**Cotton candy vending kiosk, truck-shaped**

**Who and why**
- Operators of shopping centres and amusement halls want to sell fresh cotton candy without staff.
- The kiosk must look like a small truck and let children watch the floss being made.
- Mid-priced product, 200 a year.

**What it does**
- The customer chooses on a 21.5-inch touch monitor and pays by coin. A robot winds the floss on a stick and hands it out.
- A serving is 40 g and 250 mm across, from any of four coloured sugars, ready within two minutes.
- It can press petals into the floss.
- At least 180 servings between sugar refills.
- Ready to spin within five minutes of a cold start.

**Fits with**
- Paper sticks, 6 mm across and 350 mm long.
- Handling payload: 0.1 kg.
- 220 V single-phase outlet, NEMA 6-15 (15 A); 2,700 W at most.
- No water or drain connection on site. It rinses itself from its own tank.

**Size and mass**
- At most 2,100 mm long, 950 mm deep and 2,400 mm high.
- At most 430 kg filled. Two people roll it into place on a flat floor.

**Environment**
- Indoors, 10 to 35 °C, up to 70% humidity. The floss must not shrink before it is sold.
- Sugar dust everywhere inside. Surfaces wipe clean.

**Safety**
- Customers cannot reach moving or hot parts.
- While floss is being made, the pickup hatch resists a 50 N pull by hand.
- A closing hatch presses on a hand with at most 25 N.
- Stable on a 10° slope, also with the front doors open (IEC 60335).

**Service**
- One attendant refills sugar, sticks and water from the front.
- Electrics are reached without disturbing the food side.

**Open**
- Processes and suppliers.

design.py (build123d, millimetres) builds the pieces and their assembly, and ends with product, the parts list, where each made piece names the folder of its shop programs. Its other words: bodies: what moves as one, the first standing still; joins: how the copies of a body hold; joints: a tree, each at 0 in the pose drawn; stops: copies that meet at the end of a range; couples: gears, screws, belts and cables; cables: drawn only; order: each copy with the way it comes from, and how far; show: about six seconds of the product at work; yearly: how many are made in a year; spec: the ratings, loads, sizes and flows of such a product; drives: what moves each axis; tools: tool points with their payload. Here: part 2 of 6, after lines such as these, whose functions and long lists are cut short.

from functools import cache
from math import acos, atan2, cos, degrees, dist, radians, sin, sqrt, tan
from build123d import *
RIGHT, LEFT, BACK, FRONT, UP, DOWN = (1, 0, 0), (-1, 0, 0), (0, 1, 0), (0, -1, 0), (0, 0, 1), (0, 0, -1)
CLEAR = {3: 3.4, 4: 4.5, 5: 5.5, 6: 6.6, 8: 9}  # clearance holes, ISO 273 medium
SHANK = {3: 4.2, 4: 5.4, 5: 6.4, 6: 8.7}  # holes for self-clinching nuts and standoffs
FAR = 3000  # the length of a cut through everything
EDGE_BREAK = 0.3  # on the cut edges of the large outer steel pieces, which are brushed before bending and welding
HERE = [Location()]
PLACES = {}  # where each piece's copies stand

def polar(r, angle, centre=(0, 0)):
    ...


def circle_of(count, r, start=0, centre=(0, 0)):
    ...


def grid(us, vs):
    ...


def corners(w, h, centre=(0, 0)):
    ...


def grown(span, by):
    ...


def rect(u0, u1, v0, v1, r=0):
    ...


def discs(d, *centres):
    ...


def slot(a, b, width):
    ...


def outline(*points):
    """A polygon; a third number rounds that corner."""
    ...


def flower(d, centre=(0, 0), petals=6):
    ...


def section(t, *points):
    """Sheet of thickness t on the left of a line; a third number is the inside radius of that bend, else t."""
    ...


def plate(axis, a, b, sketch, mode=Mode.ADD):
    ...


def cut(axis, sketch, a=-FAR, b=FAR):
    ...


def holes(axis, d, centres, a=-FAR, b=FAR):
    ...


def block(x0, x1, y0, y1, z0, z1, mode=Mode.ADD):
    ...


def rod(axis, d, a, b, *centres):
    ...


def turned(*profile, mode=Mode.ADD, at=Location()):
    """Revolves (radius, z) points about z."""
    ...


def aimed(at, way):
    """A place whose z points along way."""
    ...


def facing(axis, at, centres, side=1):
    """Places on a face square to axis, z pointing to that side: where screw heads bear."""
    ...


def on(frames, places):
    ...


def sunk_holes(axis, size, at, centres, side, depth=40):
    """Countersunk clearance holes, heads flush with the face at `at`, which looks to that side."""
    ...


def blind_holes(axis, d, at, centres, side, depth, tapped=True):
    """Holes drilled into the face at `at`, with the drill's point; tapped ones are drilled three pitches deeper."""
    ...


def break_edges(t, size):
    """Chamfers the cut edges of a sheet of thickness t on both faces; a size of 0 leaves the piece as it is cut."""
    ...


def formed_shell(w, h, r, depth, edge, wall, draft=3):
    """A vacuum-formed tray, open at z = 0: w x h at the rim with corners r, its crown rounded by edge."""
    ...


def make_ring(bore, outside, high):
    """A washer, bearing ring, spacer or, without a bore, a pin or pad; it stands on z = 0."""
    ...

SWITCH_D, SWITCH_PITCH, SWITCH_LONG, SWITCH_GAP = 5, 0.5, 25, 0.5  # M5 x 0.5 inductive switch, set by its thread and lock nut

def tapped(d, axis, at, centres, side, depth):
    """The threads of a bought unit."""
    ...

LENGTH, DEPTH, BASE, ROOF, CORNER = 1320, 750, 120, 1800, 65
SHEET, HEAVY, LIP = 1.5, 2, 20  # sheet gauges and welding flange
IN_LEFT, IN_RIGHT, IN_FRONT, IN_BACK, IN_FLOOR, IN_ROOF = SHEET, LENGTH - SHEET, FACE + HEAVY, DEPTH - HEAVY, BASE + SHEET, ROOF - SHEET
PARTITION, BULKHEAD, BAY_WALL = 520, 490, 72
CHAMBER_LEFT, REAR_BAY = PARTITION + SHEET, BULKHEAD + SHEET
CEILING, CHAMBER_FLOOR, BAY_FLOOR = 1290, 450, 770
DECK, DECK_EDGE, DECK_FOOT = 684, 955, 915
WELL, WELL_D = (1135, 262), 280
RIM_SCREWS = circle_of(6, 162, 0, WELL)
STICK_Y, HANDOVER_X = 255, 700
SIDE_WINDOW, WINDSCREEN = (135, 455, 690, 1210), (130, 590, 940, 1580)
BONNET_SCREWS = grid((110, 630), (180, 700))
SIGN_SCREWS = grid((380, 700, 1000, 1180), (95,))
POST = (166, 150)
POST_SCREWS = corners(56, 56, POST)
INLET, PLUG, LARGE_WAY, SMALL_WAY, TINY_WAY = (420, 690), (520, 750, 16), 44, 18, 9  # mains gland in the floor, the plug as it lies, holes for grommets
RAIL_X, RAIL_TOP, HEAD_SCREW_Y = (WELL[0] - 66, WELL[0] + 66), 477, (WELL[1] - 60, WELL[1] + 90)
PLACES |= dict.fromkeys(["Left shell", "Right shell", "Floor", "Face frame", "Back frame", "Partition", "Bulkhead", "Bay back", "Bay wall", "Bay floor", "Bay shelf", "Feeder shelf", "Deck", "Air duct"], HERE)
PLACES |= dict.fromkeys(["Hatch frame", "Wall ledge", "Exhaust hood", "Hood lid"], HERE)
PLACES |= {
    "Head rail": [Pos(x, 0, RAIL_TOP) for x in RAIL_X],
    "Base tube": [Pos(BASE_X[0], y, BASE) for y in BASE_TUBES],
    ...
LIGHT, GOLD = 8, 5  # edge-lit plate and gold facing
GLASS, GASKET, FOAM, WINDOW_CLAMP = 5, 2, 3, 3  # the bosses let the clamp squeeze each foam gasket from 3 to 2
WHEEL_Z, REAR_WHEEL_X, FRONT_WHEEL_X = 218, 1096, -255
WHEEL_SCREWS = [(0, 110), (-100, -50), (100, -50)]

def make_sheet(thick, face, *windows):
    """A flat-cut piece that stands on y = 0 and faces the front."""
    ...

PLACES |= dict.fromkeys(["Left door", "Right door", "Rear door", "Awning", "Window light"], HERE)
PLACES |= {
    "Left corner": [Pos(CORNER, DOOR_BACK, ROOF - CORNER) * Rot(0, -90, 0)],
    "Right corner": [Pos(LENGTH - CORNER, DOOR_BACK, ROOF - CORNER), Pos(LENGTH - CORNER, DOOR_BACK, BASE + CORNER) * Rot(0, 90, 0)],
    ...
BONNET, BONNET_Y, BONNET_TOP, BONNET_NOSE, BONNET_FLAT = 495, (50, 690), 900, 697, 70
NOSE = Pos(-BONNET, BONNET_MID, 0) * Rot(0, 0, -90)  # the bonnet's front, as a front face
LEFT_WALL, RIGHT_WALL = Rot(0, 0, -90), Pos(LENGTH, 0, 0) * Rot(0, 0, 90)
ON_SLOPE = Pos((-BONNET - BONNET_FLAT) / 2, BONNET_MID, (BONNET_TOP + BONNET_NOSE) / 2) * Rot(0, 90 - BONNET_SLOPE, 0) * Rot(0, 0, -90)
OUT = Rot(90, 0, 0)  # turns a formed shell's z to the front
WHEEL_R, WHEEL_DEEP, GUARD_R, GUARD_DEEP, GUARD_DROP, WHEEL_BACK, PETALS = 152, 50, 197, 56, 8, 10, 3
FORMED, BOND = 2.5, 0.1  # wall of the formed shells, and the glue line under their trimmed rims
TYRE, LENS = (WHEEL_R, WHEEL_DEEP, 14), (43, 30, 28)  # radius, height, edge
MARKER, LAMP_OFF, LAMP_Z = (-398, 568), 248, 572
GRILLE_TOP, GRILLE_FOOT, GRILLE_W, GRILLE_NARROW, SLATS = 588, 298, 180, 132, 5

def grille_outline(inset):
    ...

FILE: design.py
def make_grille_frame():
    return make_sheet(20, grille_outline(0), grille_outline(14))


def make_grille():
    pitch = (GRILLE_TOP - GRILLE_FOOT - 30) / SLATS
    gaps = [grille_outline(21) & rect(-GRILLE_W, GRILLE_W, z - 8, z + 8) for z in (GRILLE_FOOT + 15 + pitch * k for k in range(1, SLATS))]
    return make_sheet(12, grille_outline(14.5), *gaps)


def make_headlamp_bowl():
    with BuildPart() as part:
        turned((40, 38), (46, 38), (52, 32), (52, 0), (11, 0), (11, 4), (40, 4))
    return part.part


def make_headlamp_lens():
    with BuildPart() as part:
        turned(*dome(*LENS, FORMED))
    return part.part


def dome(r, high, edge, wall, draft=3):
    """The section of a round formed shell, open at z = 0."""
    top = r - high * tan(radians(draft))
    return [(r, 0), (top, high, edge), (0, high), (0, high - wall), (top - wall * (1 - tan(radians(draft))), high - wall, edge - wall), (r - wall, 0)]


def make_lamp_bar():
    return make_sheet(20, rect(-34, 34, 0, 135, 8))


def make_side_marker():
    return make_sheet(20, rect(-31, 31, -56, 56, 28))


BUMPER = (BONNET_Y[1] - BONNET_Y[0], 98, 14, 34, 8)  # width, height, corner, depth, edge
PILL = (480, 116, 50, 44, 12)


def make_bumper():
    with BuildPart() as part:
        formed_shell(*BUMPER, FORMED)
    return part.part


def make_bumper_band():
    return make_sheet(15, rect(-318, 318, 0, 58, 5))


def make_overrider():
    return make_sheet(20, rect(-26, 26, -58, 66, 12))


def make_number_plate():
    return make_sheet(12, rect(-150, 150, -56, 56, 10))


def make_picture_frame():
    return make_sheet(LIGHT, rect(-240, 240, -195, 195, 30), rect(-225, 225, -180, 180, 18))


def make_picture_panel():
    return make_sheet(3, rect(-224, 224, -179, 179, 18))


def make_name_box():
    with BuildPart() as part:
        formed_shell(*PILL, FORMED)
    return part.part


def make_name_plate():
    return make_sheet(3, slot((-180, 0), (180, 0), 76))


def make_windscreen():
    with BuildPart() as part:
        plate("x", -4, 0, rect(*grown(WINDSCREEN, 12), 45))
    return part.part


def make_ornament():
    return make_sheet(20, flower(200))


def make_ornament_heart():
    return make_sheet(20, flower(110))


def side_span(by):
    return (SIDE_WINDOW[0] - by, SIDE_WINDOW[1] + by, SIDE_WINDOW[2] - by - 15, SIDE_WINDOW[3] + by - 5)


def make_side_light():
    return make_sheet(LIGHT, rect(*side_span(52), 45), rect(*side_span(18), 22))


def make_side_surround():
    return make_sheet(GOLD, rect(*side_span(40), 34), rect(*side_span(10), 16))


def make_side_glass():
    return make_sheet(GLASS, rect(*side_span(16), 20))


def make_side_gasket():
    return make_sheet(GASKET, rect(*side_span(16), 20), rect(*grown(SIDE_WINDOW, 1), 20))


def make_wheel_back():
    face = discs(2 * WHEEL_R + 2) + (discs(2 * GUARD_R + 4) & rect(-FAR, FAR, -GUARD_DROP, FAR))
    return make_sheet(WHEEL_BACK, face, discs(5, *WHEEL_SCREWS), discs(SMALL_WAY + 4))


def make_wheel():
    with BuildPart() as part:
        turned(*dome(*TYRE, FORMED))
    return part.part


def guard_section(inset):
    lean, inner, outer, top = GUARD_DEEP * tan(radians(3)), WHEEL_R + 1 + inset, GUARD_R - inset, GUARD_DEEP - inset
    return [(inner, 0), (outer, 0), (outer - lean, top, 26 - inset), (inner + lean, top, 7 - inset)]


def make_mudguard():
    with BuildPart() as part:
        turned(*guard_section(0))
        turned(*guard_section(FORMED), mode=Mode.SUBTRACT)
        block(-FAR, FAR, -FAR, -GUARD_DROP, -1, FAR, Mode.SUBTRACT)
    return part.part


def make_wheel_flower():
    return make_sheet(PETALS, flower(228))


def make_wheel_hub():
    return make_sheet(5, discs(122), flower(92))


def make_wheel_cap():
    return make_sheet(6, flower(84), discs(38))


# Cut-out sign words: a letter is round-ended strokes on a field of 1 x 1; two points are a line, three an arc.
BOWL = [[(0.93, 0.86), (0.5, 1), (0.12, 0.82)], [(0.12, 0.82), (0, 0.5), (0.12, 0.18)], [(0.12, 0.18), (0.5, 0), (0.93, 0.14)]]
STEM, DOWNSTROKE = [(0, 0), (0, 1)], [(0.5, 0.5), (0.5, 0)]
STROKES = {
    "C": BOWL, "O": [[(0, 0.5), (0.5, 1), (1, 0.5)], [(0, 0.5), (0.5, 0), (1, 0.5)]], "T": [[(0, 1), (1, 1)], [(0.5, 1), (0.5, 0)]],
    "N": [STEM, [(0, 1), (1, 0)], [(1, 0), (1, 1)]], "A": [[(0, 0), (0.5, 1)], [(0.5, 1), (1, 0)], [(0.15, 0.2), (0.85, 0.2)]],
    "D": [STEM, [(0, 1), (0.4, 1)], [(0.4, 1), (1, 0.5), (0.4, 0)], [(0.4, 0), (0, 0)]], "Y": [[(0, 1), (0.5, 0.5)], [(1, 1), (0.5, 0.5)], DOWNSTROKE],
    "S": [[(0.9, 1), (0.3, 1)], [(0.3, 1), (0, 0.77), (0.3, 0.54)], [(0.3, 0.54), (0.7, 0.46)], [(0.7, 0.46), (1, 0.23), (0.7, 0)], [(0.7, 0), (0.1, 0)]],
    "W": [[(0, 1), (0.22, 0)], [(0.22, 0), (0.5, 0.7)], [(0.5, 0.7), (0.78, 0)], [(0.78, 0), (1, 1)]], "E": [STEM, [(0, 1), (1, 1)], [(0, 0), (1, 0)], [(0, 0.5), (0.8, 0.5)]],
    "X": [[(0, 0.85), (0, 0.15)], [(0, 0.15), (1, 0.85)], [(1, 0.85), (1, 0.15)], [(1, 0.15), (0, 0.85)]],
}


def stroke(points, wide):
    if len(points) == 2:
        return slot(*points, wide)
    with BuildSketch() as sketch:
        SlotArc(Edge.make_three_point_arc(*points), wide)
    return sketch.sketch


def word(pen, *letters):
    """Letters are (stroke set, x0, x1, z0, z1) by their outsides, and may name a pen of their own."""
    marks = []
    for letter, x0, x1, z0, z1, *own in letters:
        wide = own[0] if own else pen
        marks += [stroke([(x0 + wide / 2 + u * (x1 - x0 - wide), z0 + wide / 2 + v * (z1 - z0 - wide)) for u, v in line], wide) for line in STROKES[letter]]
    return Sketch() + marks


def joined(letters, link):
    # A link joins a word's letters into one piece; specks between them are left uncut, and small counters are drilled
    face = (letters + link).face()
    gaps = [Face(wire) for wire in face.inner_wires()]
    drilled = [discs(round(sqrt(gap.area)), tuple(gap.center())[:2]) for gap in gaps if 8 < gap.area < 200 and min(tuple(gap.bounding_box().size)[:2]) > 3]
    return Sketch() + Face(face.outer_wire(), [gap.outer_wire() for gap in gaps if gap.area >= 200]) - drilled


def make_upper_sign():
    face = word(27, ("C", 323, 462, 1893, 2074, 46), ("O", 436, 538, 1904, 2006, 30), ("T", 500, 590, 1915, 2056), ("T", 566, 650, 1918, 2056),
                ("X", 610, 764, 1942, 2032, 30), ("N", 752, 834, 1942, 2030))
    return make_sheet(20, joined(face, discs(92, (690, 1987))))


def make_lower_sign():
    face = word(22, ("C", 556, 636, 1836, 1912), ("A", 630, 712, 1836, 1914), ("N", 706, 778, 1836, 1922), ("D", 774, 844, 1836, 1926), ("Y", 828, 916, 1836, 1938, 26))
    return make_sheet(20, joined(face, rect(600, 874, 1840, 1848)))


def make_sign_arrow():
    return make_sheet(20, outline((452, 1898, 4), (468, 1862, 25), (512, 1850), (510, 1836, 2), (550, 1862, 3), (516, 1890, 2), (514, 1874), (484, 1880, 8), (470, 1900, 4)))


def door_word(text):
    return joined(word(13, *[(letter, 42 * k, 42 * k + 44, 0, 52) for k, letter in enumerate(text)]), rect(18, 192, 2, 8))


def make_sweet_sign():
    return make_sheet(8, door_word("SWEET"))


def make_candy_sign():
    return make_sheet(8, door_word("CANDY"))


def make_door_flower():
    return make_sheet(15, flower(94))


def make_flower_heart():
    return make_sheet(3, discs(48))


SIGN_Y, DRUM, DRUM_R, DRUM_DEEP = 70, (1114, 1990), 150, 64


def make_sign_board(edge=EDGE_BREAK):
    with BuildPart() as part:
        plate("x", 335, 1228, section(3, (SIGN_Y, ROOF + 30), (SIGN_Y, ROOF), (SIGN_Y + 45, ROOF)))
        plate("y", SIGN_Y, SIGN_Y + 3, outline((335, ROOF + 20), (1228, ROOF + 20), (1228, 2030, 30), (978, 2030, 30), (978, 1838, 5), (880, 1838, 5), (880, 1880, 10), (826, 1975, 10),
                                               (640, 1975, 10), (600, 1935, 10), (335, 1935, 45)))
        break_edges(3, edge)
        holes("z", SHANK[5], SIGN_SCREWS)
        holes("y", SMALL_WAY, [DRUM])
    return part.part


def make_sign_drum(edge=EDGE_BREAK):
    """A rolled band; the back is welded in and the face bonded."""
    with BuildPart() as part:
        plate("z", 0, DRUM_DEEP, discs(2 * DRUM_R) - discs(2 * (DRUM_R - SHEET)))
        if edge:
            chamfer(part.edges().filter_by(GeomType.CIRCLE), edge)
    return part.part


def make_drum_back(edge=EDGE_BREAK):
    with BuildPart() as part:
        plate("y", -SHEET, 0, discs(2 * (DRUM_R - SHEET)) - discs(SMALL_WAY + 4))
        if edge:
            chamfer(part.edges().filter_by(GeomType.CIRCLE), edge)
    return part.part


def make_drum_face():
    return make_sheet(GOLD, discs(2 * (DRUM_R - SHEET) - 0.4))


def make_drum_bezel():
    return make_sheet(3, discs(2 * DRUM_R), discs(2 * DRUM_R - 22))


def make_drum_emblem():
    return make_sheet(GOLD, flower(136, (0, 0), 9) + slot((-28, -50), (-56, -100), 14))


HORN_R, HORN_LONG, HORN_NECK, HORN_TILT, CAP_LONG = 99, 100, 56, 17, 66
HORN_MOUTH = (88, POST[1], 1956)
ON_HORN = Pos(*HORN_MOUTH) * Rot(0, 90 + HORN_TILT, 0)  # z runs from the mouth to the rear
SADDLE, POST_FOOT = 1852, 5  # the post's top, and its foot plate


def horn_section(inset):
    return [(HORN_R - 1.15 * inset, 0), (HORN_NECK + 13 - 0.95 * inset, 53 - 0.4 * inset, 150 + inset), (HORN_NECK - 0.8 * inset, HORN_LONG - inset, 6 - inset), (0, HORN_LONG - inset)]


def make_horn():
    with BuildPart() as part:
        turned(*horn_section(0), *horn_section(FORMED)[::-1])
    return part.part


def make_horn_rim():
    return make_sheet(12, discs(2 * HORN_R + 12), discs(2 * HORN_R - 18))


def make_horn_cap():
    with BuildPart() as part:
        turned((46, 0), (54, 0), (51, 34), (45, 42), (44, CAP_LONG, 10), (0, CAP_LONG), (0, CAP_LONG - 2), (42, CAP_LONG - 2, 8), (43, 41), (49, 33), (51.5, 3), (46, 3))
    return part.part


def make_horn_cone():
    with BuildPart() as part:
        turned((32, 0), (24, 84, 20), (0, 84), (0, 82), (22, 82, 18), (29.5, 4), (26, 4), (26, 0))
    return part.part


def make_horn_saddle():
    """A cradle cut to the horn's flank, with a socket for the post."""
    with BuildPart() as part:
        plate("z", -14, 36, slot((-22, 0), (10, 0), 48))
        fillet(part.edges().group_by(Axis.Z)[0], 8)
        turned(*horn_section(-0.19), (0, 0), mode=Mode.SUBTRACT, at=Pos(-POST[0], -POST[1], -SADDLE) * ON_HORN)
        turned((0, HORN_LONG - 8), (HORN_NECK + 1, HORN_LONG - 8), (HORN_NECK + 1, 200), (0, 200), mode=Mode.SUBTRACT, at=Pos(-POST[0], -POST[1], -SADDLE) * ON_HORN)
        holes("z", 32.3, [(0, 0)], -20, 0)
    return part.part


def make_horn_post():
    with BuildPart() as part:
        plate("z", 0, SADDLE - ROOF - POST_FOOT, discs(32) - discs(28))
    return part.part


def make_post_foot():
    with BuildPart() as part:
        plate("z", 0, POST_FOOT, rect(-38, 38, -38, 38, 8))
        holes("z", 5, corners(56, 56))
    return part.part


WHEELS = [Pos(REAR_WHEEL_X, 0, WHEEL_Z), Pos(FRONT_WHEEL_X, BONNET_Y[0], WHEEL_Z)]
WHEEL_FACE = WHEEL_BACK + BOND + WHEEL_DEEP
LAMPS = [NOSE * Pos(side * LAMP_OFF, 0, LAMP_Z) for side in (-1, 1)]
ORNAMENTS = [LEFT_WALL * Pos(-360, BAY_WALL, z) for z in (1410, 1112)]
ON_DRUM, ON_SIGN, ON_PILL = Pos(DRUM[0], SIGN_Y, DRUM[1]), Pos(0, SIGN_Y, 0), LEFT_WALL * Pos(-360, 0, 1652)
PLACES |= {
    "Bonnet skin": HERE, "Bonnet frame": HERE, "Sign board": HERE,
    "Bonnet side": [Pos(0, BONNET_Y[0], 0)],
    "Bonnet far side": [Pos(0, BONNET_Y[1] - SHEET, 0)],
    "Bonnet screw": facing("x", IN_LEFT, BONNET_SCREWS),
    "Grille frame": [NOSE], "Grille": [NOSE],
    "Headlamp bowl": on(LAMPS, [OUT]),
    "Headlamp lens": on(LAMPS, [Pos(0, -38 - BOND, 0) * OUT]),
    "Headlamp LED": on(LAMPS, [Pos(0, -4, 0) * OUT]),
    "Lamp bar": on(LAMPS, [Pos(0, 0, -190)]),
    "Side marker": [Pos(MARKER[0], BONNET_Y[0], MARKER[1])],
    "Bumper": [NOSE * Pos(0, -BOND, BASE + BUMPER[1] / 2) * OUT],
    "Bumper band": [NOSE * Pos(0, 0, BASE + BUMPER[1] + 1)],
    "Overrider": [NOSE * Pos(x, -BUMPER[3] - BOND, BASE + 52) for x in (-222, 222)],
    "Number plate": [NOSE * Pos(0, -BUMPER[3] - BOND, BASE + 49)],
    "Picture frame": [ON_SLOPE], "Picture panel": [ON_SLOPE],
    "Name box": [ON_PILL * Pos(0, -BOND, 0) * OUT],
    "Name plate": [ON_PILL * Pos(0, -PILL[3] - 2 * BOND, 0)],
    "Windscreen": HERE,
    "Ornament": ORNAMENTS,
    "Ornament heart": on(ORNAMENTS, [Pos(0, -20, 0)]),
    "Side light": [RIGHT_WALL], "Side gasket": [RIGHT_WALL],
    "Side glass": [RIGHT_WALL * Pos(0, -GASKET, 0)],
    "Side surround": [RIGHT_WALL * Pos(0, -LIGHT, 0)],
    "Wheel back": WHEELS,
    "Wheel LED": on(WHEELS, [Pos(0, -WHEEL_BACK, 0) * OUT]),
    "Wheel": on(WHEELS, [Pos(0, -WHEEL_BACK - BOND, 0) * OUT]),
    "Mudguard": on(WHEELS, [Pos(0, -WHEEL_BACK - BOND, 0) * OUT]),
    "Wheel flower": on(WHEELS, [Pos(0, -WHEEL_FACE, 0)]),
    "Wheel hub": on(WHEELS, [Pos(0, -WHEEL_FACE - PETALS, 0)]),
    "Wheel cap": on(WHEELS, [Pos(0, -WHEEL_FACE - PETALS, 0)]),
    "Wheel screw": on(WHEELS, facing("y", SHEET, WHEEL_SCREWS)),
    "Upper sign": [ON_SIGN], "Lower sign": [ON_SIGN], "Sign arrow": [ON_SIGN],
    "Sweet sign": [Pos(776, 0, 489)], "Candy sign": [Pos(1022, 0, 485)],
    "Door flower": [Pos(718, 0, 527)], "Flower heart": [Pos(718, -15, 527)],
    "Sign screw": facing("z", IN_ROOF, SIGN_SCREWS, -1),
    "Sign drum": [ON_DRUM * OUT * Rot(0, 0, -90)], "Drum back": [ON_DRUM],
    "Drum LED": [ON_DRUM * Pos(0, -SHEET, 0) * OUT],
    "Drum face": [ON_DRUM * Pos(0, GOLD - DRUM_DEEP, 0)],
    "Drum bezel": [ON_DRUM * Pos(0, -DRUM_DEEP, 0)], "Drum emblem": [ON_DRUM * Pos(0, -DRUM_DEEP, -5)],
    "Horn": [ON_HORN], "Horn rim": [ON_HORN * Pos(0, 0, -BOND) * Rot(90, 0, 0)],
    "Horn cap": [ON_HORN * Pos(0, 0, HORN_LONG + BOND)],
    "Horn cone": [ON_HORN * Pos(0, 0, HORN_LONG - FORMED) * Rot(180, 0, 0)],
    "Horn saddle": [Pos(*POST, SADDLE)],
    "Horn post": [Pos(*POST, ROOF + POST_FOOT)], "Post foot": [Pos(*POST, ROOF)],
    "Post screw": facing("z", IN_ROOF, POST_SCREWS, -1),
}

# ---------------------------------------------------------------- motors (each stands behind y = 0, its shaft to the front)
NEMA17, NEMA17_HOLES, NEMA17_PILOT = 42, corners(31, 31), 22  # NEMA 17 face
LARGE_GEAR = {"motor": 57, "long": 56, "gear": 57, "gear long": 52, "pilot": 30, "screw": 4, "holes": circle_of(4, 23.5, 45), "shaft": 12, "key": (4, 7.8), "collar": 10, "end": 4, "ratio": 10}
SMALL_GEAR = {"motor": 42, "long": 40, "gear": 36, "gear long": 34, "pilot": 18, "screw": 3, "holes": circle_of(4, 14, 45), "shaft": 8, "key": (3, 5.4), "collar": 8, "end": 3, "ratio": 5}
ELBOW_RATIO = 10  # the elbow's gearbox has the small one's outside
SHAFT_LONG = 16.5  # beyond the collar


def stepper_case(side, y, long):
    """End bells and stator stack round the rotor's room."""
    c = side / 2
    for a, b, cut_off in ((y, y + 8, 0.1 * side), (y + 8, y + long - 8, 0.14 * side), (y + long - 8, y + long, 0.1 * side)):
        plate("y", a, b, outline(*[(sx * u, sz * v) for sx, sz, order in ((1, 1, 1), (-1, 1, -1), (-1, -1, 1), (1, -1, -1)) for u, v in [(c, c - cut_off), (c - cut_off, c)][::order]]))
    holes("y", 0.62 * side, [(0, 0)], y + 7, y + long - 7)


def stepper_rotor(side, y, long, shaft, reach):
    rod("y", 0.62 * side - 0.6, y + 8, y + long - 8)
    rod("y", shaft, reach, y + long - 3)


def geared_case(g):
    with BuildPart() as part:
        rod("y", g["gear"], 0, g["gear long"])
        rod("y", g["pilot"] - 0.05, -2, 0)
        stepper_case(g["motor"], g["gear long"], g["long"])
        holes("y", g["gear"] - 7, [(0, 0)], 16, g["gear long"] - 6)
        holes("y", g["shaft"] + 4.1, [(0, 0)], -2, 16)
        holes("y", 6.1, [(0, 0)], 16, g["gear long"] + g["long"] - 2.9)
        holes("y", g["screw"], g["holes"], 0, 9)
        if g is SMALL_GEAR:
            holes("y", 3, NEMA17_HOLES, g["gear long"] + g["long"] - 6)
    return part.part


def geared_rotor(g):
    with BuildPart() as part:
        stepper_rotor(g["motor"], g["gear long"], g["long"], 6, 21)
    return part.part


def geared_output(g):
    """Planet carrier with its planets, collar, keyed shaft and tapped end."""
    with BuildPart() as part:
        wide, top = g["key"]
        end, room = -g["collar"] - SHAFT_LONG, (g["gear"] - 7) / 2
        rod("y", 2 * room - 1, 16.1, 20.5)
        rod("y", room - 3.4, 20.5, g["gear long"] - 6.1, *circle_of(3, (room + 3) / 2))
        rod("y", g["shaft"] + 4, -g["collar"], 16.1)
        rod("y", g["shaft"] - 0.02, end, 0)
        block(0, top - 0.2, end + 1, -g["collar"], 0.01 - wide / 2, wide / 2 - 0.01)
        holes("y", g["end"], [(0, 0)], end, end + 10)
    return part.part


def geared_threads(g):
    rear = tapped(3, "y", g["gear long"] + g["long"], NEMA17_HOLES, 1, 6) if g is SMALL_GEAR else []
    return tapped(g["screw"], "y", 0, g["holes"], -1, 9) + rear


def output_thread(g):
    return tapped(g["end"], "y", -g["collar"] - SHAFT_LONG, [(0, 0)], -1, 10)


def make_stepper(long, shaft):
    with BuildPart() as part:
        stepper_case(NEMA17, 0, long)
        rod("y", NEMA17_PILOT - 0.05, -2, 0)
        holes("y", shaft + 0.1, [(0, 0)], -2, long - 2.9)
        holes("y", 3, NEMA17_HOLES, 0, 6)
    return part.part


def make_stepper_rotor(long, shaft, out, flat=0):
    with BuildPart() as part:
        stepper_rotor(NEMA17, 0, long, shaft, -out)
        if flat:
            block(-5, 5, -out, flat - out, shaft / 2 - 0.5, 5, Mode.SUBTRACT)
    return part.part


GEAR_MOTOR_EARS, GEAR_MOTOR_PILOT = [(-24, 0), (24, 0)], 12


def make_gear_motor():
    with BuildPart() as part:
        plate("y", 0, 3, slot(*GEAR_MOTOR_EARS, 11) + discs(37))
        rod("y", 37, 3, 24)
        rod("y", 33, 24, 50)
        rod("y", GEAR_MOTOR_PILOT, -3, 0)
        holes("y", 6.1, [(0, 0)], -3, 8)
        holes("y", 24, [(0, 0)], 8, 14)
        holes("y", CLEAR[3], GEAR_MOTOR_EARS)
    return part.part


def make_gear_motor_shaft():
    with BuildPart() as part:
        rod("y", 5.98, -17, 8.1)
        rod("y", 23.5, 8.1, 13.9)
        block(-4, 4, -17, -4, -4, -2.5, Mode.SUBTRACT)
    return part.part


# ---------------------------------------------------------------- arm (each link lies along x from its pivot)
SHOULDER, UPPER_ARM, FOREARM, HAND = (606, 808), 195, 120, 135
UPPER_ANGLE, FORE_ANGLE, HAND_ANGLE = -70, -12, -45  # the rest pose, from +x
LINK, LINK_GAP, HUB = 6, 2, 11
# Each home switch sees metal on one side of the rest pose only, the elbow's and the wrist's a lobe, so a joint knows which way to search and is at rest when it finds the edge
SWITCH_AT, LOBE = 25, 27
OUTER_Y = STICK_Y + 22  # front of the upper arm and the hand plate
INNER_Y = OUTER_Y + LINK + LINK_GAP  # front of the shoulder plate and the forearm
BOX_Y, BOX_RIGHT, BOX_TOP = INNER_Y + LINK, 639, 840
ELBOW = polar(UPPER_ARM, UPPER_ANGLE, SHOULDER)
WRIST = polar(FOREARM, FORE_ANGLE, ELBOW)
LARGE_HUB, SMALL_HUB = (32, circle_of(3, 11.5, 60)), (26, circle_of(3, 9.5, 60))
SHOULDER_SWITCH, SHOULDER_PINS = polar(36, UPPER_ANGLE - 23), [polar(30, UPPER_ANGLE - 42), polar(30, UPPER_ANGLE + 226)]  # the arm meets the lower pin before its pod meets the box
FOREARM_PINS = [(41, 0), (FOREARM - 41, 0)]
MOUNT_X, MOUNT, TWIRL_LONG = 54, 8, 34
MOUNT_SCREWS = [(MOUNT_X + MOUNT / 2, z) for z in (-7, 7)]
EYE, EYE_FOOT, EYE_OFF, EYE_SCREWS = 30, 3, 16.5, [(0, -7.5), (0, 7.5)]  # a stick sensor: its lens from its seat, its foot, its place over the socket
CONDUIT, PLUG_OUT = (448, 808), 28
LID_SCREWS = [(325, 790), (405, 790)]
POD_LONG, POD_SCREWS = 92, [NEMA17_HOLES[0], NEMA17_HOLES[3]]


def keyed_bore(g, centre=(0, 0)):
    wide, top = g["key"]
    return discs(g["shaft"], centre) + rect(centre[0], centre[0] + top, -wide / 2, wide / 2)


def shifted(points, by):
    return [(u + by[0], v + by[1]) for u, v in points]


def make_arm_box():
    with BuildPart() as part:
        plate("z", CHAMBER_FLOOR, BOX_TOP, section(HEAVY, (CHAMBER_LEFT, BOX_Y), (BOX_RIGHT, BOX_Y), (BOX_RIGHT, BULKHEAD)))
        holes("y", LARGE_GEAR["pilot"] + 0.3, [SHOULDER], BOX_Y - 1, BOX_Y + 5)
        holes("y", CLEAR[4], shifted(LARGE_GEAR["holes"], SHOULDER), BOX_Y - 1, BOX_Y + 5)
        holes("y", 11, shifted([SHOULDER_SWITCH], SHOULDER), BOX_Y - 1, BOX_Y + 5)
        holes("x", 20.5, [CONDUIT], BOX_RIGHT - 5)
        holes("x", SHANK[4], LID_SCREWS, BOX_RIGHT - 5)
    return part.part


def make_arm_box_lid():
    with BuildPart() as part:
        side, top = BOX_RIGHT + SHEET, BOX_TOP + 2 * SHEET
        plate("y", BOX_Y, BULKHEAD - 1, section(SHEET, (side, 772), (side, top), (CHAMBER_LEFT + 1, top)))
        holes("x", 27, [CONDUIT])
        holes("x", CLEAR[4], LID_SCREWS)
    return part.part


def make_arm_socket():
    """Its flange lies on z = 0; both ends are M20."""
    with BuildPart() as part:
        turned((0, -12), (10, -12), (10, 0), (12.5, 0), (12.5, 3), (10, 3), (10, 12), (0, 12))
    return part.part


def make_arm_plug():
    with BuildPart() as part:
        turned((10, 4), (12, 4), (12, 16), (10, 18), (10, 26), (8, PLUG_OUT), (0, PLUG_OUT), (0, 12), (10, 12))
    return part.part


def make_shoulder_plate():
    with BuildPart() as part:
        plate("y", 0, LINK, rect(-35, 35, -44, 32, 3))
        holes("y", 20, [(0, 0)])
        sunk_holes("y", 4, 0, LARGE_GEAR["holes"], -1)
        holes("y", SWITCH_D, [SHOULDER_SWITCH])
        holes("y", 6, SHOULDER_PINS)
    return part.part


def make_upper_arm():
    with BuildPart() as part:
        end = UPPER_ARM
        plate("y", 0, LINK, outline((-17, -17, 16.9), (end + 18, -16, 15), (end + 12.5, LOBE, 4), (end - 16, LOBE, 12), (end - 36, 16, 12), (-17, 17, 16.9)))
        cut("y", keyed_bore(LARGE_GEAR) + keyed_bore(SMALL_GEAR, (end, 0)))
        sunk_holes("y", 3, LINK, LARGE_HUB[1] + shifted(SMALL_HUB[1], (end, 0)), 1)
    return part.part


def make_forearm():
    with BuildPart() as part:
        plate("y", 0, LINK, rect(-21, FOREARM + 21, -21, 21, 12))
        for x in (0, FOREARM):
            holes("y", SMALL_GEAR["pilot"], [(x, 0)])
            sunk_holes("y", 3, 0, shifted(SMALL_GEAR["holes"], (x, 0)), -1)
        holes("y", SWITCH_D, [(SWITCH_AT, 0), (FOREARM - SWITCH_AT, 0)])
        holes("y", 6, FOREARM_PINS)
    return part.part


def make_hand_plate():
    with BuildPart() as part:
        end = MOUNT_X + MOUNT
        plate("y", 0, LINK, outline((-26, -LOBE, 10), (18, -LOBE, 12), (36, -18, 12), (end, -18, 3), (end, 18, 3), (-11, 15, 13)))
        cut("y", keyed_bore(SMALL_GEAR))
        sunk_holes("y", 3, LINK, SMALL_HUB[1], 1)
        holes("y", CLEAR[3], MOUNT_SCREWS)
    return part.part


def make_hub(g, hub):
    with BuildPart() as part:
        r, bore = hub[0] / 2, g["shaft"] / 2
        turned((bore + 0.4, 0), (r - 0.5, 0), (r, 0.5), (r, HUB - 0.5), (r - 0.5, HUB), (bore, HUB), (bore, 0.4))
        cut("z", keyed_bore(g))
        holes("z", 3, hub[1])
    return part.part


def make_shoulder_hub():
    return make_hub(LARGE_GEAR, LARGE_HUB)


def make_small_hub():
    return make_hub(SMALL_GEAR, SMALL_HUB)


def make_cap(g, hub):
    with BuildPart() as part:
        r, hole = hub[0] / 2 + 0.3, CLEAR[g["end"]] / 2
        turned((r, 0.5), (r + 2, 0.5), (r + 2, HUB + 3, 4), (hole, HUB + 3), (hole, HUB), (r, HUB))
    return part.part


def make_shoulder_cap():
    return make_cap(LARGE_GEAR, LARGE_HUB)


def make_elbow_cap():
    return make_cap(SMALL_GEAR, SMALL_HUB)


def make_motor_pod():
    """Covers a geared motor and its home switch; two posts screw to the motor's back."""
    with BuildPart() as part:
        back = SMALL_GEAR["gear long"] + SMALL_GEAR["long"]
        plate("y", 0.4, POD_LONG - 6, rect(-24, 35, -24, 24, 9))
        fillet(part.edges().group_by(Axis.Y)[-1], 6)
        plate("y", POD_LONG - 7, POD_LONG + 2, rect(-10, 28, -10, 10, 5))
        cut("y", rect(-22, 33, -22, 22, 7), 0, back + 6)
        cut("y", rect(-8, 26, -8, 8, 3), back, POD_LONG)
        rod("y", 10, back, back + 7, *POD_SCREWS)
        holes("y", CLEAR[3], POD_SCREWS, back - 1)
        holes("y", 6.4, POD_SCREWS, back + 3)
        holes("y", 13, [(0, 0)], back)
        holes("y", 9, [(18, 0)], back)
    return part.part

def make_twirl_mount():
    """Drawn across the stick's axis."""
    with BuildPart() as part:
        plate("x", 0, MOUNT, outline((-22, -22, 6), (22, -22, 2), (22, 22, 2), (-22, 22, 6)))
        holes("x", NEMA17_PILOT, [(0, 0)])
        holes("x", CLEAR[3], NEMA17_HOLES)
        holes("x", 3, [(u, EYE_OFF) for _, u in EYE_SCREWS])
        for side in (-1, 1):
            blind_holes("y", 3, side * 22, [(MOUNT / 2, z) for _, z in MOUNT_SCREWS], side, 7)
    return part.part


def make_twirl_cover():
    with BuildPart() as part:
        end = MOUNT_X + MOUNT
        for wall, mode in ((0, Mode.ADD), (2, Mode.SUBTRACT)):
            r = 27 - wall
            with BuildPart(mode=mode):
                plate("y", wall - 26, 21.6 + wall, outline((-r, -r, r - 0.1), (end + 30, -r), (end + 30, r), (-r, r, r - 0.1)))
                fillet(edges().group_by(Axis.Y)[0].filter_by(lambda e: e.center().X < end + 29), 15 - wall)
        block(end, end + 40, -40, 40, -40, 40, Mode.SUBTRACT)
        rod("y", 7, -25, -22, *MOUNT_SCREWS)
        holes("y", CLEAR[3], MOUNT_SCREWS, -30, -20)
        holes("z", 8, [(8, 0)], 0)
    return part.part


SOCKET_X, STICK_D, STICK_LONG = MOUNT_X + MOUNT + 2, 6, 350
SOCKET_LONG, SOCKET_SLOT, GRIP_AT, PLUNGER_OFF = HAND - SOCKET_X, (25, 35, 4), 48, STICK_D / 2 + 0.3


def make_socket():
    with BuildPart() as part:
        end, bore = SOCKET_LONG, STICK_D / 2 + 0.15
        turned((2.5, 0), (6.5, 0), (7, 0.5), (7, end - 32), (13, end - 26), (13, end - 0.5), (12.5, end), (11.5, end), (bore, end - 18), (bore, 21), (2.5, 20.6))
        cut("x", slot(*grid((0,), SOCKET_SLOT[:2]), SOCKET_SLOT[2]))
        holes("x", 3, [(0, 6)], 0)
        holes("x", 4, [(0, GRIP_AT)], 0)
    return part.part


def make_ball_plunger(out):
    """Its ball stands out below z = 0: 0.8 when free, but drawn as a stick presses it back."""
    with BuildPart() as part:
        turned((0, -out), (0.6, -out), (0.9 + out / 3, 0), (2, 0), (2, 9), (0, 9))
    return part.part


def make_stick_sensor():
    """Its lens looks along x: on the arm through the socket's slot, in the magazine down into the trough."""
    with BuildPart() as part:
        block(-4, 4, -11, 11, 0, EYE_FOOT)
        block(-4, 4, -4, 4, EYE_FOOT, EYE + 4)
        rod("x", 5, 4, 4.5, (0, EYE))
        holes("z", CLEAR[3], EYE_SCREWS)
    return part.part


def link_at(pivot, angle, y=0):
    return Pos(pivot[0], y, pivot[1]) * Rot(0, -angle, 0)


AT_SHOULDER, ON_UPPER, ON_FORE = link_at(SHOULDER, 0, INNER_Y), link_at(SHOULDER, UPPER_ANGLE, OUTER_Y), link_at(ELBOW, FORE_ANGLE, INNER_Y)
ON_HAND, ON_TWIRL = link_at(WRIST, HAND_ANGLE, OUTER_Y), link_at(WRIST, HAND_ANGLE, STICK_Y)
UPPER_END = ON_UPPER * Pos(UPPER_ARM, 0, 0)
FORE_MOTORS = [ON_FORE * Pos(0, LINK, 0), ON_FORE * Pos(FOREARM, LINK, 0) * Rot(0, 180, 0)]
ON_SOCKET = ON_TWIRL * Pos(SOCKET_X, 0, 0) * Rot(0, 90, 0) * Rot(0, 0, 180)
TWIRL_MOTOR = ON_TWIRL * Pos(MOUNT_X, 0, 0) * Rot(0, 0, 90)
SHOULDER_MOTOR = AT_SHOULDER * Pos(0, LINK + HEAVY, 0)
SWITCH_OUT = LINK_GAP - SWITCH_GAP
TO_GEAR = Pos(0, 2 * LINK + LINK_GAP, 0)
PLACES |= {
    "Arm box": HERE, "Arm box lid": HERE,
    "Box lid screw": facing("x", BOX_RIGHT + SHEET, LID_SCREWS),
    "Arm socket": facing("x", BOX_RIGHT, [CONDUIT]), "Arm plug": facing("x", BOX_RIGHT, [CONDUIT]),
    "Shoulder motor": [SHOULDER_MOTOR], "Shoulder rotor": [SHOULDER_MOTOR],
    "Shoulder output": [ON_UPPER * TO_GEAR * Pos(0, HEAVY, 0)],
    "Shoulder plate": [AT_SHOULDER],
    "Shoulder screw": on([AT_SHOULDER], facing("y", 0, LARGE_GEAR["holes"], -1)),
    "Stop pin": on([AT_SHOULDER], facing("y", LINK, SHOULDER_PINS, -1)) + on([ON_FORE], facing("y", LINK, FOREARM_PINS, -1)),
    "Arm home switch": on([AT_SHOULDER], facing("y", -SWITCH_OUT, [SHOULDER_SWITCH], -1)) + on([ON_FORE], facing("y", -SWITCH_OUT, [(SWITCH_AT, 0), (FOREARM - SWITCH_AT, 0)], -1)),
    "Upper arm": [ON_UPPER], "Forearm": [ON_FORE], "Hand plate": [ON_HAND],
    "Shoulder hub": [ON_UPPER * OUT], "Small hub": [UPPER_END * OUT, ON_HAND * OUT],
    "Hub screw": on([ON_UPPER], facing("y", LINK, LARGE_HUB[1])) + on([UPPER_END, ON_HAND], facing("y", LINK, SMALL_HUB[1])),
    "Shoulder cap": [ON_UPPER * OUT], "Elbow cap": [UPPER_END * OUT],
    "Shoulder end screw": [ON_UPPER * OUT * Pos(0, 0, HUB + 3)], "Elbow end screw": [UPPER_END * OUT * Pos(0, 0, HUB + 3)],
    "Wrist washer": [ON_HAND * OUT * Pos(0, 0, HUB)], "Wrist end screw": [ON_HAND * OUT * Pos(0, 0, HUB + 1)],
    "Elbow motor": FORE_MOTORS[:1], "Elbow rotor": FORE_MOTORS[:1], "Elbow output": [UPPER_END * TO_GEAR],
    "Geared motor": FORE_MOTORS[1:], "Geared rotor": FORE_MOTORS[1:], "Geared output": [ON_HAND * TO_GEAR],
    "Gearbox screw": on(FORE_MOTORS, facing("y", -LINK, SMALL_GEAR["holes"], -1)),
    "Motor pod": FORE_MOTORS,
    "Pod screw": on(FORE_MOTORS, facing("y", SMALL_GEAR["gear long"] + SMALL_GEAR["long"] + 3, POD_SCREWS)),
    "Twirl mount": [ON_TWIRL * Pos(MOUNT_X, 0, 0)],
    "Mount screw": on([ON_HAND], facing("y", LINK, MOUNT_SCREWS)),
    "Twirl motor": [TWIRL_MOTOR], "Twirl rotor": [TWIRL_MOTOR],
    "Twirl screw": on([TWIRL_MOTOR], facing("y", -MOUNT, NEMA17_HOLES, -1)),
    "Twirl cover": [ON_TWIRL],
    "Cover screw": on([ON_TWIRL], facing("y", -26, MOUNT_SCREWS, -1)),
    "Socket": [ON_SOCKET],
    "Socket set screw": on([ON_SOCKET], facing("x", 7, [(0, 6)])),
    "Ball plunger": on([ON_SOCKET], facing("x", PLUNGER_OFF, [(0, GRIP_AT)])),
    "Stick sensor": [ON_TWIRL * Pos(MOUNT_X + MOUNT, 0, EYE_OFF) * Rot(0, 90, 0)],
}

# ---------------------------------------------------------------- spinning head (drawn about the well's axis, at true heights)
HEAD_BASE = RAIL_TOP + 3
BLOCK_D, BLOCK, HEAD_POST = 88, 14, 62
BLOCK_TOP = HEAD_BASE + BLOCK
UPPER_Z = BLOCK_TOP + HEAD_POST
UPPER_TOP = UPPER_Z + BLOCK
BEARING = (12, 17.1, 17.7, 28, 8)  # 6001: bore, inner ring, inside of the ball cage, outside, width
HOT_BEARING = "2Z/C4, high-temperature grease"
HEAD_POSTS, FORMER_SCREWS = circle_of(3, 35, 30), circle_of(3, 25, 90)
SLEEVE_ANGLES, BRUSH_ANGLE = (55, 125, 235, 305), 210
BRUSH_SCREWS = [polar(11, BRUSH_ANGLE + turn, polar(28, BRUSH_ANGLE)) for turn in (-90, 90)]
HEAD_D, RING_Z, RING, BODY, DISH, LID = 100, 598, 6, 46, 14, 8
FORMER_D, FORMER, FORMER_FLOOR, COIL_LEAD, SKIRT = 94, 26, 11, 16, 5  # the ring's skirt laps the former's rim and sheds water outside it
BODY_Z = RING_Z + RING
BODY_TOP = BODY_Z + BODY
DISH_Z = BODY_TOP - DISH
FLANGE_SCREWS, RING_BOLTS, LID_SCREWS_AT = circle_of(4, 13.5, 45), circle_of(4, 30, 45), circle_of(8, 45, 0)
GROOVES, GROOVE = [45 * k + 7.5 * n for k in range(8) for n in range(1, 6)], (1, 0.5, 36)  # angles; width, depth, inner radius
DISH_R, PILOT, FLANGE_R, VENTS = 40, 1.5, 18, circle_of(6, 21)  # the lid centres in the dish, and the ring on the shaft's flange
RING_WASHER, FLANGE_WASHER = (5.3, 11, 1.2), (4.3, 9, 1)  # DIN 6796, drawn flat; they take up the body's growth when hot
BLADE_ANGLES, BLADE_UP, BLADE_TILT, BLADE_FOOT, BLADE_SCREWS, SEAT_DEEP, SEAT_PLAY = (15, 135, 255), 19, 30, (-7, 11), [(-6, 0), (6, 0)], 2, 0.5
BLADE_SEATS = [Rot(0, 0, a) * Pos(HEAD_D / 2 - SEAT_DEEP, 0, BLADE_UP) * Rot(0, 90, 0) * Rot(0, 0, 90 + BLADE_TILT) for a in BLADE_ANGLES]  # slanted slots in the body set the blades' pitch
BELT_SPAN, PULLEY_D, BELT_Z, BELT = 117, 27.9, 497, 10  # HTD 3M, 30 teeth, belt 324 long
HEAD_MOTOR, BLDC_HOLES, BLDC_SHAFT = (0, BELT_SPAN), corners(47.14, 47.14), 25  # NEMA 23 face, shaft 8 x 25
BELT_COVER_SCREWS, HOLDER_SCREWS = [(-41, 100), (41, 100)], circle_of(2, 21, 0)
RAIL_SCREWS = [(x - WELL[0], y - WELL[1]) for x, y in grid(RAIL_X, HEAD_SCREW_Y)]
SEAL, SEAL_LIP, CLIP_Z = (6, 18, 7), 2, HEAD_BASE - 1.4  # rotary lip seal 6 x 18 x 7 under a lip of the body; the circlip leaves the shaft 0.3 of float
SENSOR_AT, SENSOR, LEAD_GROOVE = (0, 13.5), (3, 30), (UPPER_Z - 5, UPPER_TOP + 8, 2.5, 4.8)  # Pt1000 probe; the groove for its lead: from, to, width, radius of its floor
SENSOR_Z = RING_Z - 2  # the probe is bonded in the shaft's flange and stands in heat paste in the body, which lifts off it
PIPE_FOOT, HEAD_GLAND, HEAD_EARTH = 425, (-34, -56), (34, -60)
SUGAR_HOSE, UNION = 8, 36  # PU tube 8 x 6, and the length of its push-in fittings
RIM, GUTTER_Z, INNER_SLEEVE_D, DRAIN, NOZZLE = 5, 580, 200, (-120, 0), (0, -120)


def make_head_plate():
    with BuildPart() as part:
        plate("z", RAIL_TOP, HEAD_BASE, outline((-80, -72, 12), (80, -72, 12), (80, 104, 12), (42, 152, 10), (-42, 152, 10), (-80, 104, 12)))
        holes("z", 24, [(0, 0)])
        holes("z", SMALL_WAY, [HEAD_GLAND])
        holes("z", CLEAR[5], HEAD_POSTS)
        holes("z", CLEAR[6], RAIL_SCREWS)
        holes("z", SHANK[4], BELT_COVER_SCREWS + [HEAD_EARTH])
        holes("z", CLEAR[4], HOLDER_SCREWS)
        cut("z", slot((0, BELT_SPAN - 2), (0, BELT_SPAN + 2), 38.4))
        for x, y in shifted(BLDC_HOLES, HEAD_MOTOR):
            cut("z", slot((x, y - 2), (x, y + 2), CLEAR[4]))
    return part.part


def bearing_block():
    """A disc with a 6001 seat in its top face."""
    r, seat, wide = BLOCK_D / 2, BEARING[3] / 2 - 0.01, BEARING[4]
    turned((12, 0), (r - 0.5, 0), (r, 0.5), (r, BLOCK - 0.5), (r - 0.5, BLOCK), (seat + 0.5, BLOCK), (seat, BLOCK - 0.5), (seat, BLOCK - wide), (12, BLOCK - wide))


def make_base_block():
    with BuildPart() as part:
        bearing_block()
        holes("z", CLEAR[5], HEAD_POSTS)
        holes("z", 4, HOLDER_SCREWS)
    return part.part


def radial(r, angle, z):
    return aimed((*polar(r, angle), z), (*polar(1, angle), 0))


def make_upper_plate():
    with BuildPart() as part:
        bearing_block()
        holes("z", CLEAR[5], HEAD_POSTS)
        holes("z", 9.5, HEAD_POSTS, BLOCK - 5.5)
        holes("z", 4, FORMER_SCREWS)
        holes("z", 3, BRUSH_SCREWS)
        for angle in SLEEVE_ANGLES:
            turned((0, 1), (1.5, 1), (1.5, -6), (1.25, -6), (1.25, -7.5), (0, -8.25), mode=Mode.SUBTRACT, at=radial(BLOCK_D / 2, angle, BLOCK / 2))
    return part.part


def make_head_post():
    with BuildPart() as part:
        turned((0, 0), (6.5, 0), (7, 0.5), (7, HEAD_POST - 0.5), (6.5, HEAD_POST), (0, HEAD_POST))
        blind_holes("z", 5, 0, [(0, 0)], -1, 11)
        blind_holes("z", 5, HEAD_POST, [(0, 0)], 1, 11)
    return part.part


def make_head_shaft():
    with BuildPart() as part:
        foot, top, r, (start, end, wide, floor) = HEAD_BASE - 6, DISH_Z - SEAL_LIP - SEAL[2] - 1, BEARING[0] / 2, LEAD_GROOVE
        turned((3.75, foot), (r - 0.5, foot), (r, foot + 0.5), (r, CLIP_Z), (5.75, CLIP_Z), (5.75, CLIP_Z + 1.1), (r, CLIP_Z + 1.1), (r, UPPER_TOP), (8, UPPER_TOP), (8, RING_Z),
               (FLANGE_R, RING_Z), (FLANGE_R, BODY_Z), (8.98, BODY_Z), (8.98, top - 0.6), (8.4, top), (3.75, top))
        holes("z", 4, FLANGE_SCREWS)
        holes("z", SENSOR[0] + 0.1, [SENSOR_AT])
        cut("y", slot((0, start), (0, end), wide), floor, 10)
    return part.part


def make_spindle_pulley():
    """Bought, 30 teeth, drawn at the tips' diameter; its flanges guide the belt."""
    with BuildPart() as part:
        r, bore = PULLEY_D / 2, BEARING[0] / 2
        turned((bore, -2), (16, -2), (16, -0.5), (r, -0.5), (r, BELT + 0.5), (16, BELT + 0.5), (16, BELT + 2), (11, BELT + 2), (11, BELT + 10), (bore, BELT + 10))
        holes("y", 4, [(0, BELT + 6)], -20, 0)
    return part.part


def make_motor_pulley():
    """Hub down, and without flanges, so that it enters the belt with its motor."""
    with BuildPart() as part:
        r = PULLEY_D / 2
        turned((4, -10), (11, -10), (11, -1), (r, -1), (r, BELT + 1), (4, BELT + 1))
        holes("y", 4, [(0, -6)], -20, 0)
    return part.part


def make_belt():
    with BuildPart() as part:
        plate("z", 0, BELT, slot((0, 0), HEAD_MOTOR, PULLEY_D + 2.6) - slot((0, 0), HEAD_MOTOR, PULLEY_D))
    return part.part


def make_slip_ring():
    """Two brass rings on an insulating sleeve."""
    with BuildPart() as part:
        turned((6.02, 0), (13, 0), (13, 3), (15, 3), (15, 12), (13, 12), (13, 15), (15, 15), (15, 24), (13, 24), (13, 28), (6.02, 28))
    return part.part


def make_brush_holder():
    with BuildPart() as part:
        block(21, 35, -6, 6, -31, 0)
        block(23, 33, -15, 15, -3, 0)
        for z in (-27.5, -15.5):
            block(15, 21, -2.5, 2.5, z, z + 6)
        holes("z", CLEAR[3], [(28, -11), (28, 11)])
    return part.part


def make_sleeve_half(middle):
    """Either half comes off sideways, under the coil."""
    with BuildPart() as part:
        half = outline((0, 0), *[polar(BLOCK_D, middle + turn) for turn in (-89.5, 0, 89.5)])
        plate("z", HEAD_BASE, UPPER_TOP - 0.5, (discs(BLOCK_D + 2.2) - discs(BLOCK_D + 0.2)) & half)
        cut("z", outline((0, 0), polar(60, 64), polar(60, 116)), HEAD_BASE, BELT_Z + 16)
        for angle, z, d in [(a, UPPER_Z + BLOCK / 2, CLEAR[3]) for a in SLEEVE_ANGLES] + [(BRUSH_ANGLE, BLOCK_TOP + 20, TINY_WAY)]:
            turned((0, 3), (d / 2, 3), (d / 2, -3), (0, -3), mode=Mode.SUBTRACT, at=radial(BLOCK_D / 2, angle, z))
    return part.part


def make_head_sleeve():
    return make_sleeve_half(0)


def make_brush_cover():
    return make_sleeve_half(180)


def make_coil_former():
    with BuildPart() as part:
        r = FORMER_D / 2
        turned((20, 0), (r - 1, 0), (r, 1), (r, FORMER), (r - 3, FORMER), (r - 3, FORMER_FLOOR), (20, FORMER_FLOOR))
        holes("z", CLEAR[4], FORMER_SCREWS)
        holes("x", 9, [(0, COIL_LEAD)], -r - 1, 6 - r)
    return part.part


def make_induction_coil():
    """Windings potted on a carrier, which is screwed down by its inner flange."""
    with BuildPart() as part:
        turned((20, 0), (43, 0), (43, 12), (30, 12), (30, 2), (20, 2))
        holes("z", CLEAR[4], FORMER_SCREWS)
    return part.part


def make_magnetic_ring():
    with BuildPart() as part:
        bore, r, inside = FLANGE_R + 0.03, HEAD_D / 2 + 1, FORMER_D / 2 + 1.5
        turned((bore + 0.5, 0), (inside, 0), (inside, -SKIRT), (r, -SKIRT), (r, RING), (bore, RING), (bore, 0.5))
        holes("z", 5, RING_BOLTS)
    return part.part


def make_head_body():
    with BuildPart() as part:
        r, floor = HEAD_D / 2, BODY - DISH
        turned((9.5, 0), (r - 1, 0), (r, 1), (r, BODY), (DISH_R, BODY), (DISH_R, floor + 4), (DISH_R - 4, floor), (3.5, floor), (3.5, floor - SEAL_LIP), (9, floor - SEAL_LIP), (9, 0.5))
        holes("z", CLEAR[4], FLANGE_SCREWS)
        holes("z", CLEAR[5], RING_BOLTS)
        blind_holes("z", 4, BODY, LID_SCREWS_AT, 1, 10)
        blind_holes("z", SENSOR[0] + 0.1, 0, [SENSOR_AT], -1, SENSOR_Z + SENSOR[1] + 1 - BODY_Z, tapped=False)
        for seat in BLADE_SEATS:
            extrude(seat * rect(-30, 30, BLADE_FOOT[0] - SEAT_PLAY / 2, BLADE_FOOT[1] + SEAT_PLAY / 2), amount=2 * SEAT_DEEP, mode=Mode.SUBTRACT)
        for screw in on(BLADE_SEATS, facing("z", 0, BLADE_SCREWS)):
            turned((0, 1), (2, 1), (2, -10), (1.65, -10), (1.65, -12.1), (0, -13.1), mode=Mode.SUBTRACT, at=screw)
    return part.part


def make_head_lid():
    """The boss throws the sugar outward; it leaves as threads through the rim's grooves, and the air that brought it through the vents."""
    with BuildPart() as part:
        r, pilot, (wide, deep, inner) = HEAD_D / 2, DISH_R - 0.03, GROOVE
        turned((0, -5), (11, -5), (15, -PILOT), (pilot - 0.5, -PILOT), (pilot, 0.5 - PILOT), (pilot, 0), (r, 0), (r, LID - 1), (r - 1, LID), (0, LID))
        holes("z", CLEAR[4], LID_SCREWS_AT)
        holes("z", 6, VENTS)
        cut("z", Sketch() + [slot(polar(inner, a), polar(r + 2, a), wide) for a in GROOVES], -PILOT, deep)
    return part.part


def make_blade():
    with BuildPart() as part:
        plate("x", -12, 12, section(SHEET, (BLADE_FOOT[0], 0), (BLADE_FOOT[1], 0), (BLADE_FOOT[1], 22)))
        holes("z", CLEAR[4], BLADE_SCREWS, -1, 5)
    return part.part


def make_pipe_seal():
    """Drawn as fitted, its lip spread by the pipe."""
    with BuildPart() as part:
        pipe, rim, high = SEAL[0] / 2, SEAL[1] / 2 + 0.04, SEAL[2]
        turned((pipe + 0.6, 0), (rim, 0), (rim, high - 0.5), (rim - 0.5, high), (rim - 2, high), (rim - 2, 2.5), (pipe + 2, 2.5), (pipe + 2, high - 1), (pipe + 0.4, high - 1), (pipe - 0.02, high - 2.2))
    return part.part


def make_feed_pipe():
    return make_ring(5, 6, DISH_Z + 2 - PIPE_FOOT)


def make_tube_union(tube):
    """A push-in fitting: a metal tube goes in above z = 0, and the sugar hose below."""
    with BuildPart() as part:
        end, hose = UNION / 2, SUGAR_HOSE / 2
        turned((hose, -end), (7, -end), (7, end), (tube / 2, end), (tube / 2, 1), (tube / 2 - 0.5, 1), (hose - 1, -1), (hose, -1))
    return part.part


def make_pipe_holder():
    with BuildPart() as part:
        turned((3, -23.5), (3.5, -24), (7.5, -24), (8, -23.5), (8, -13), (26.5, -13), (27, -12.5), (27, 0), (13, 0), (13, -6), (3, -6))
        holes("z", CLEAR[4], HOLDER_SCREWS)
        holes("y", 4, [(0, -19)], -10, 0)
    return part.part


def make_head_motor():
    with BuildPart() as part:
        plate("z", -8, 0, rect(-28.5, 28.5, -28.5, 28.5, 4))
        rod("z", 57, -80, -8)
        rod("z", 38.1, 0, 1.6)
        holes("z", 31, [(0, 0)], -66, -12)
        holes("z", 8.1, [(0, 0)], -74)
        holes("z", 4, BLDC_HOLES, -8)
    return part.part


def make_head_rotor():
    with BuildPart() as part:
        rod("z", 30, -65.9, -12.1)
        rod("z", 8, -73, BLDC_SHAFT)
        block(-5, 5, -5, -3.5, 5, BLDC_SHAFT, Mode.SUBTRACT)
    return part.part


def make_belt_cover():
    with BuildPart() as part:
        top = BELT_Z + BELT + 15
        plate("y", 48, 138, section(SHEET, (-48, HEAD_BASE), (-31, HEAD_BASE), (-31, top), (31, top), (31, HEAD_BASE), (48, HEAD_BASE)))
        holes("z", CLEAR[4], BELT_COVER_SCREWS)
    return part.part


def make_well_rim():
    with BuildPart() as part:
        plate("z", 0, RIM, discs(350) - discs(WELL_D))
        sunk_holes("z", 4, RIM, shifted(RIM_SCREWS, (-WELL[0], -WELL[1])), 1)
    return part.part


def make_outer_sleeve():
    return make_ring(WELL_D - 2, WELL_D, DECK + RIM - GUTTER_Z)


def make_inner_sleeve():
    return make_ring(INNER_SLEEVE_D - 2, INNER_SLEEVE_D, 42)


NOZZLE_SCREWS, NOZZLE_TOP, AIR_HOLE = [(0, -7.5), (0, 7.5)], (8, 42), (42, NOZZLE[1])
NOZZLE_AIM = 22  # at the head's rim: with air it mists, without it rinses the grooves, and the spinning head throws the water into the gutter


def make_well_gutter():
    with BuildPart() as part:
        plate("z", 0, SHEET, discs(WELL_D - 2) - discs(INNER_SLEEVE_D))
        holes("z", 10, [DRAIN])
        holes("z", 9, [NOZZLE])
        holes("z", TINY_WAY, [AIR_HOLE])
        holes("z", CLEAR[3], shifted(NOZZLE_SCREWS, NOZZLE))
    return part.part


ON_NOZZLE = Pos(0, *NOZZLE_TOP) * Rot(NOZZLE_AIM - 90, 0, 0)


def make_nozzle_block():
    """The mixing chamber: water comes from below and air from the side, each by a check valve; the 1 mm nozzle keeps it under 0.6 bar."""
    with BuildPart() as part:
        (y, z), lean = NOZZLE_TOP, tan(radians(NOZZLE_AIM))
        plate("x", -8, 8, outline((-12, 0, 1), (12, 0, 1), (12, z - (12 - y) / lean, 1), (y - (50 - z) * lean, 50, 1), (-12, 50, 1)))
        turned((0, 0), (2.5, 0), (2.5, 6), (2.1, 6), (2.1, z), (0, z + 1.3), mode=Mode.SUBTRACT)
        blind_holes("z", 3, 0, NOZZLE_SCREWS, -1, 8)
        turned((0, 1), (2.5, 1), (2.5, -4.5), (2.1, -4.5), (2.1, -7), (0, -8.3), mode=Mode.SUBTRACT, at=ON_NOZZLE)
        turned((0, 1), (2.5, 1), (2.5, -4), (2.1, -4), (2.1, -7), (0, -8.3), mode=Mode.SUBTRACT, at=aimed((8, 0, 20), RIGHT))
    return part.part


def make_fitting(d, high, bore):
    """A nozzle or push-in fitting with an M5 stud."""
    with BuildPart() as part:
        turned((1.2, -3.5), (2.5, -3.5), (2.5, 0), (d / 2, 0), (d / 2, high - 1), (d / 2 - 1, high), (bore / 2, high), (bore / 2, 2), (1.2, 2))
    return part.part


def make_funnel():
    with BuildPart() as part:
        turned((6, -40), (7, -40), (7, -24), (30, 20), (29, 20), (6, -23.8))
    return part.part


def make_funnel_ring():
    with BuildPart() as part:
        plate("z", -3, 0, outline((-28, -28, 27), (RAIL_X[0] - 18 - WELL[0] - DRAIN[0], -28), (RAIL_X[0] - 18 - WELL[0] - DRAIN[0], 28), (-28, 28, 27)))
        holes("z", 39.1, [(0, 0)])
    return part.part


TOOL_X, TOOL_LOW, TOOL_SCREWS = (900, 1195), 1112, [(980, STICK_Y + 18), (1120, STICK_Y + 18)]
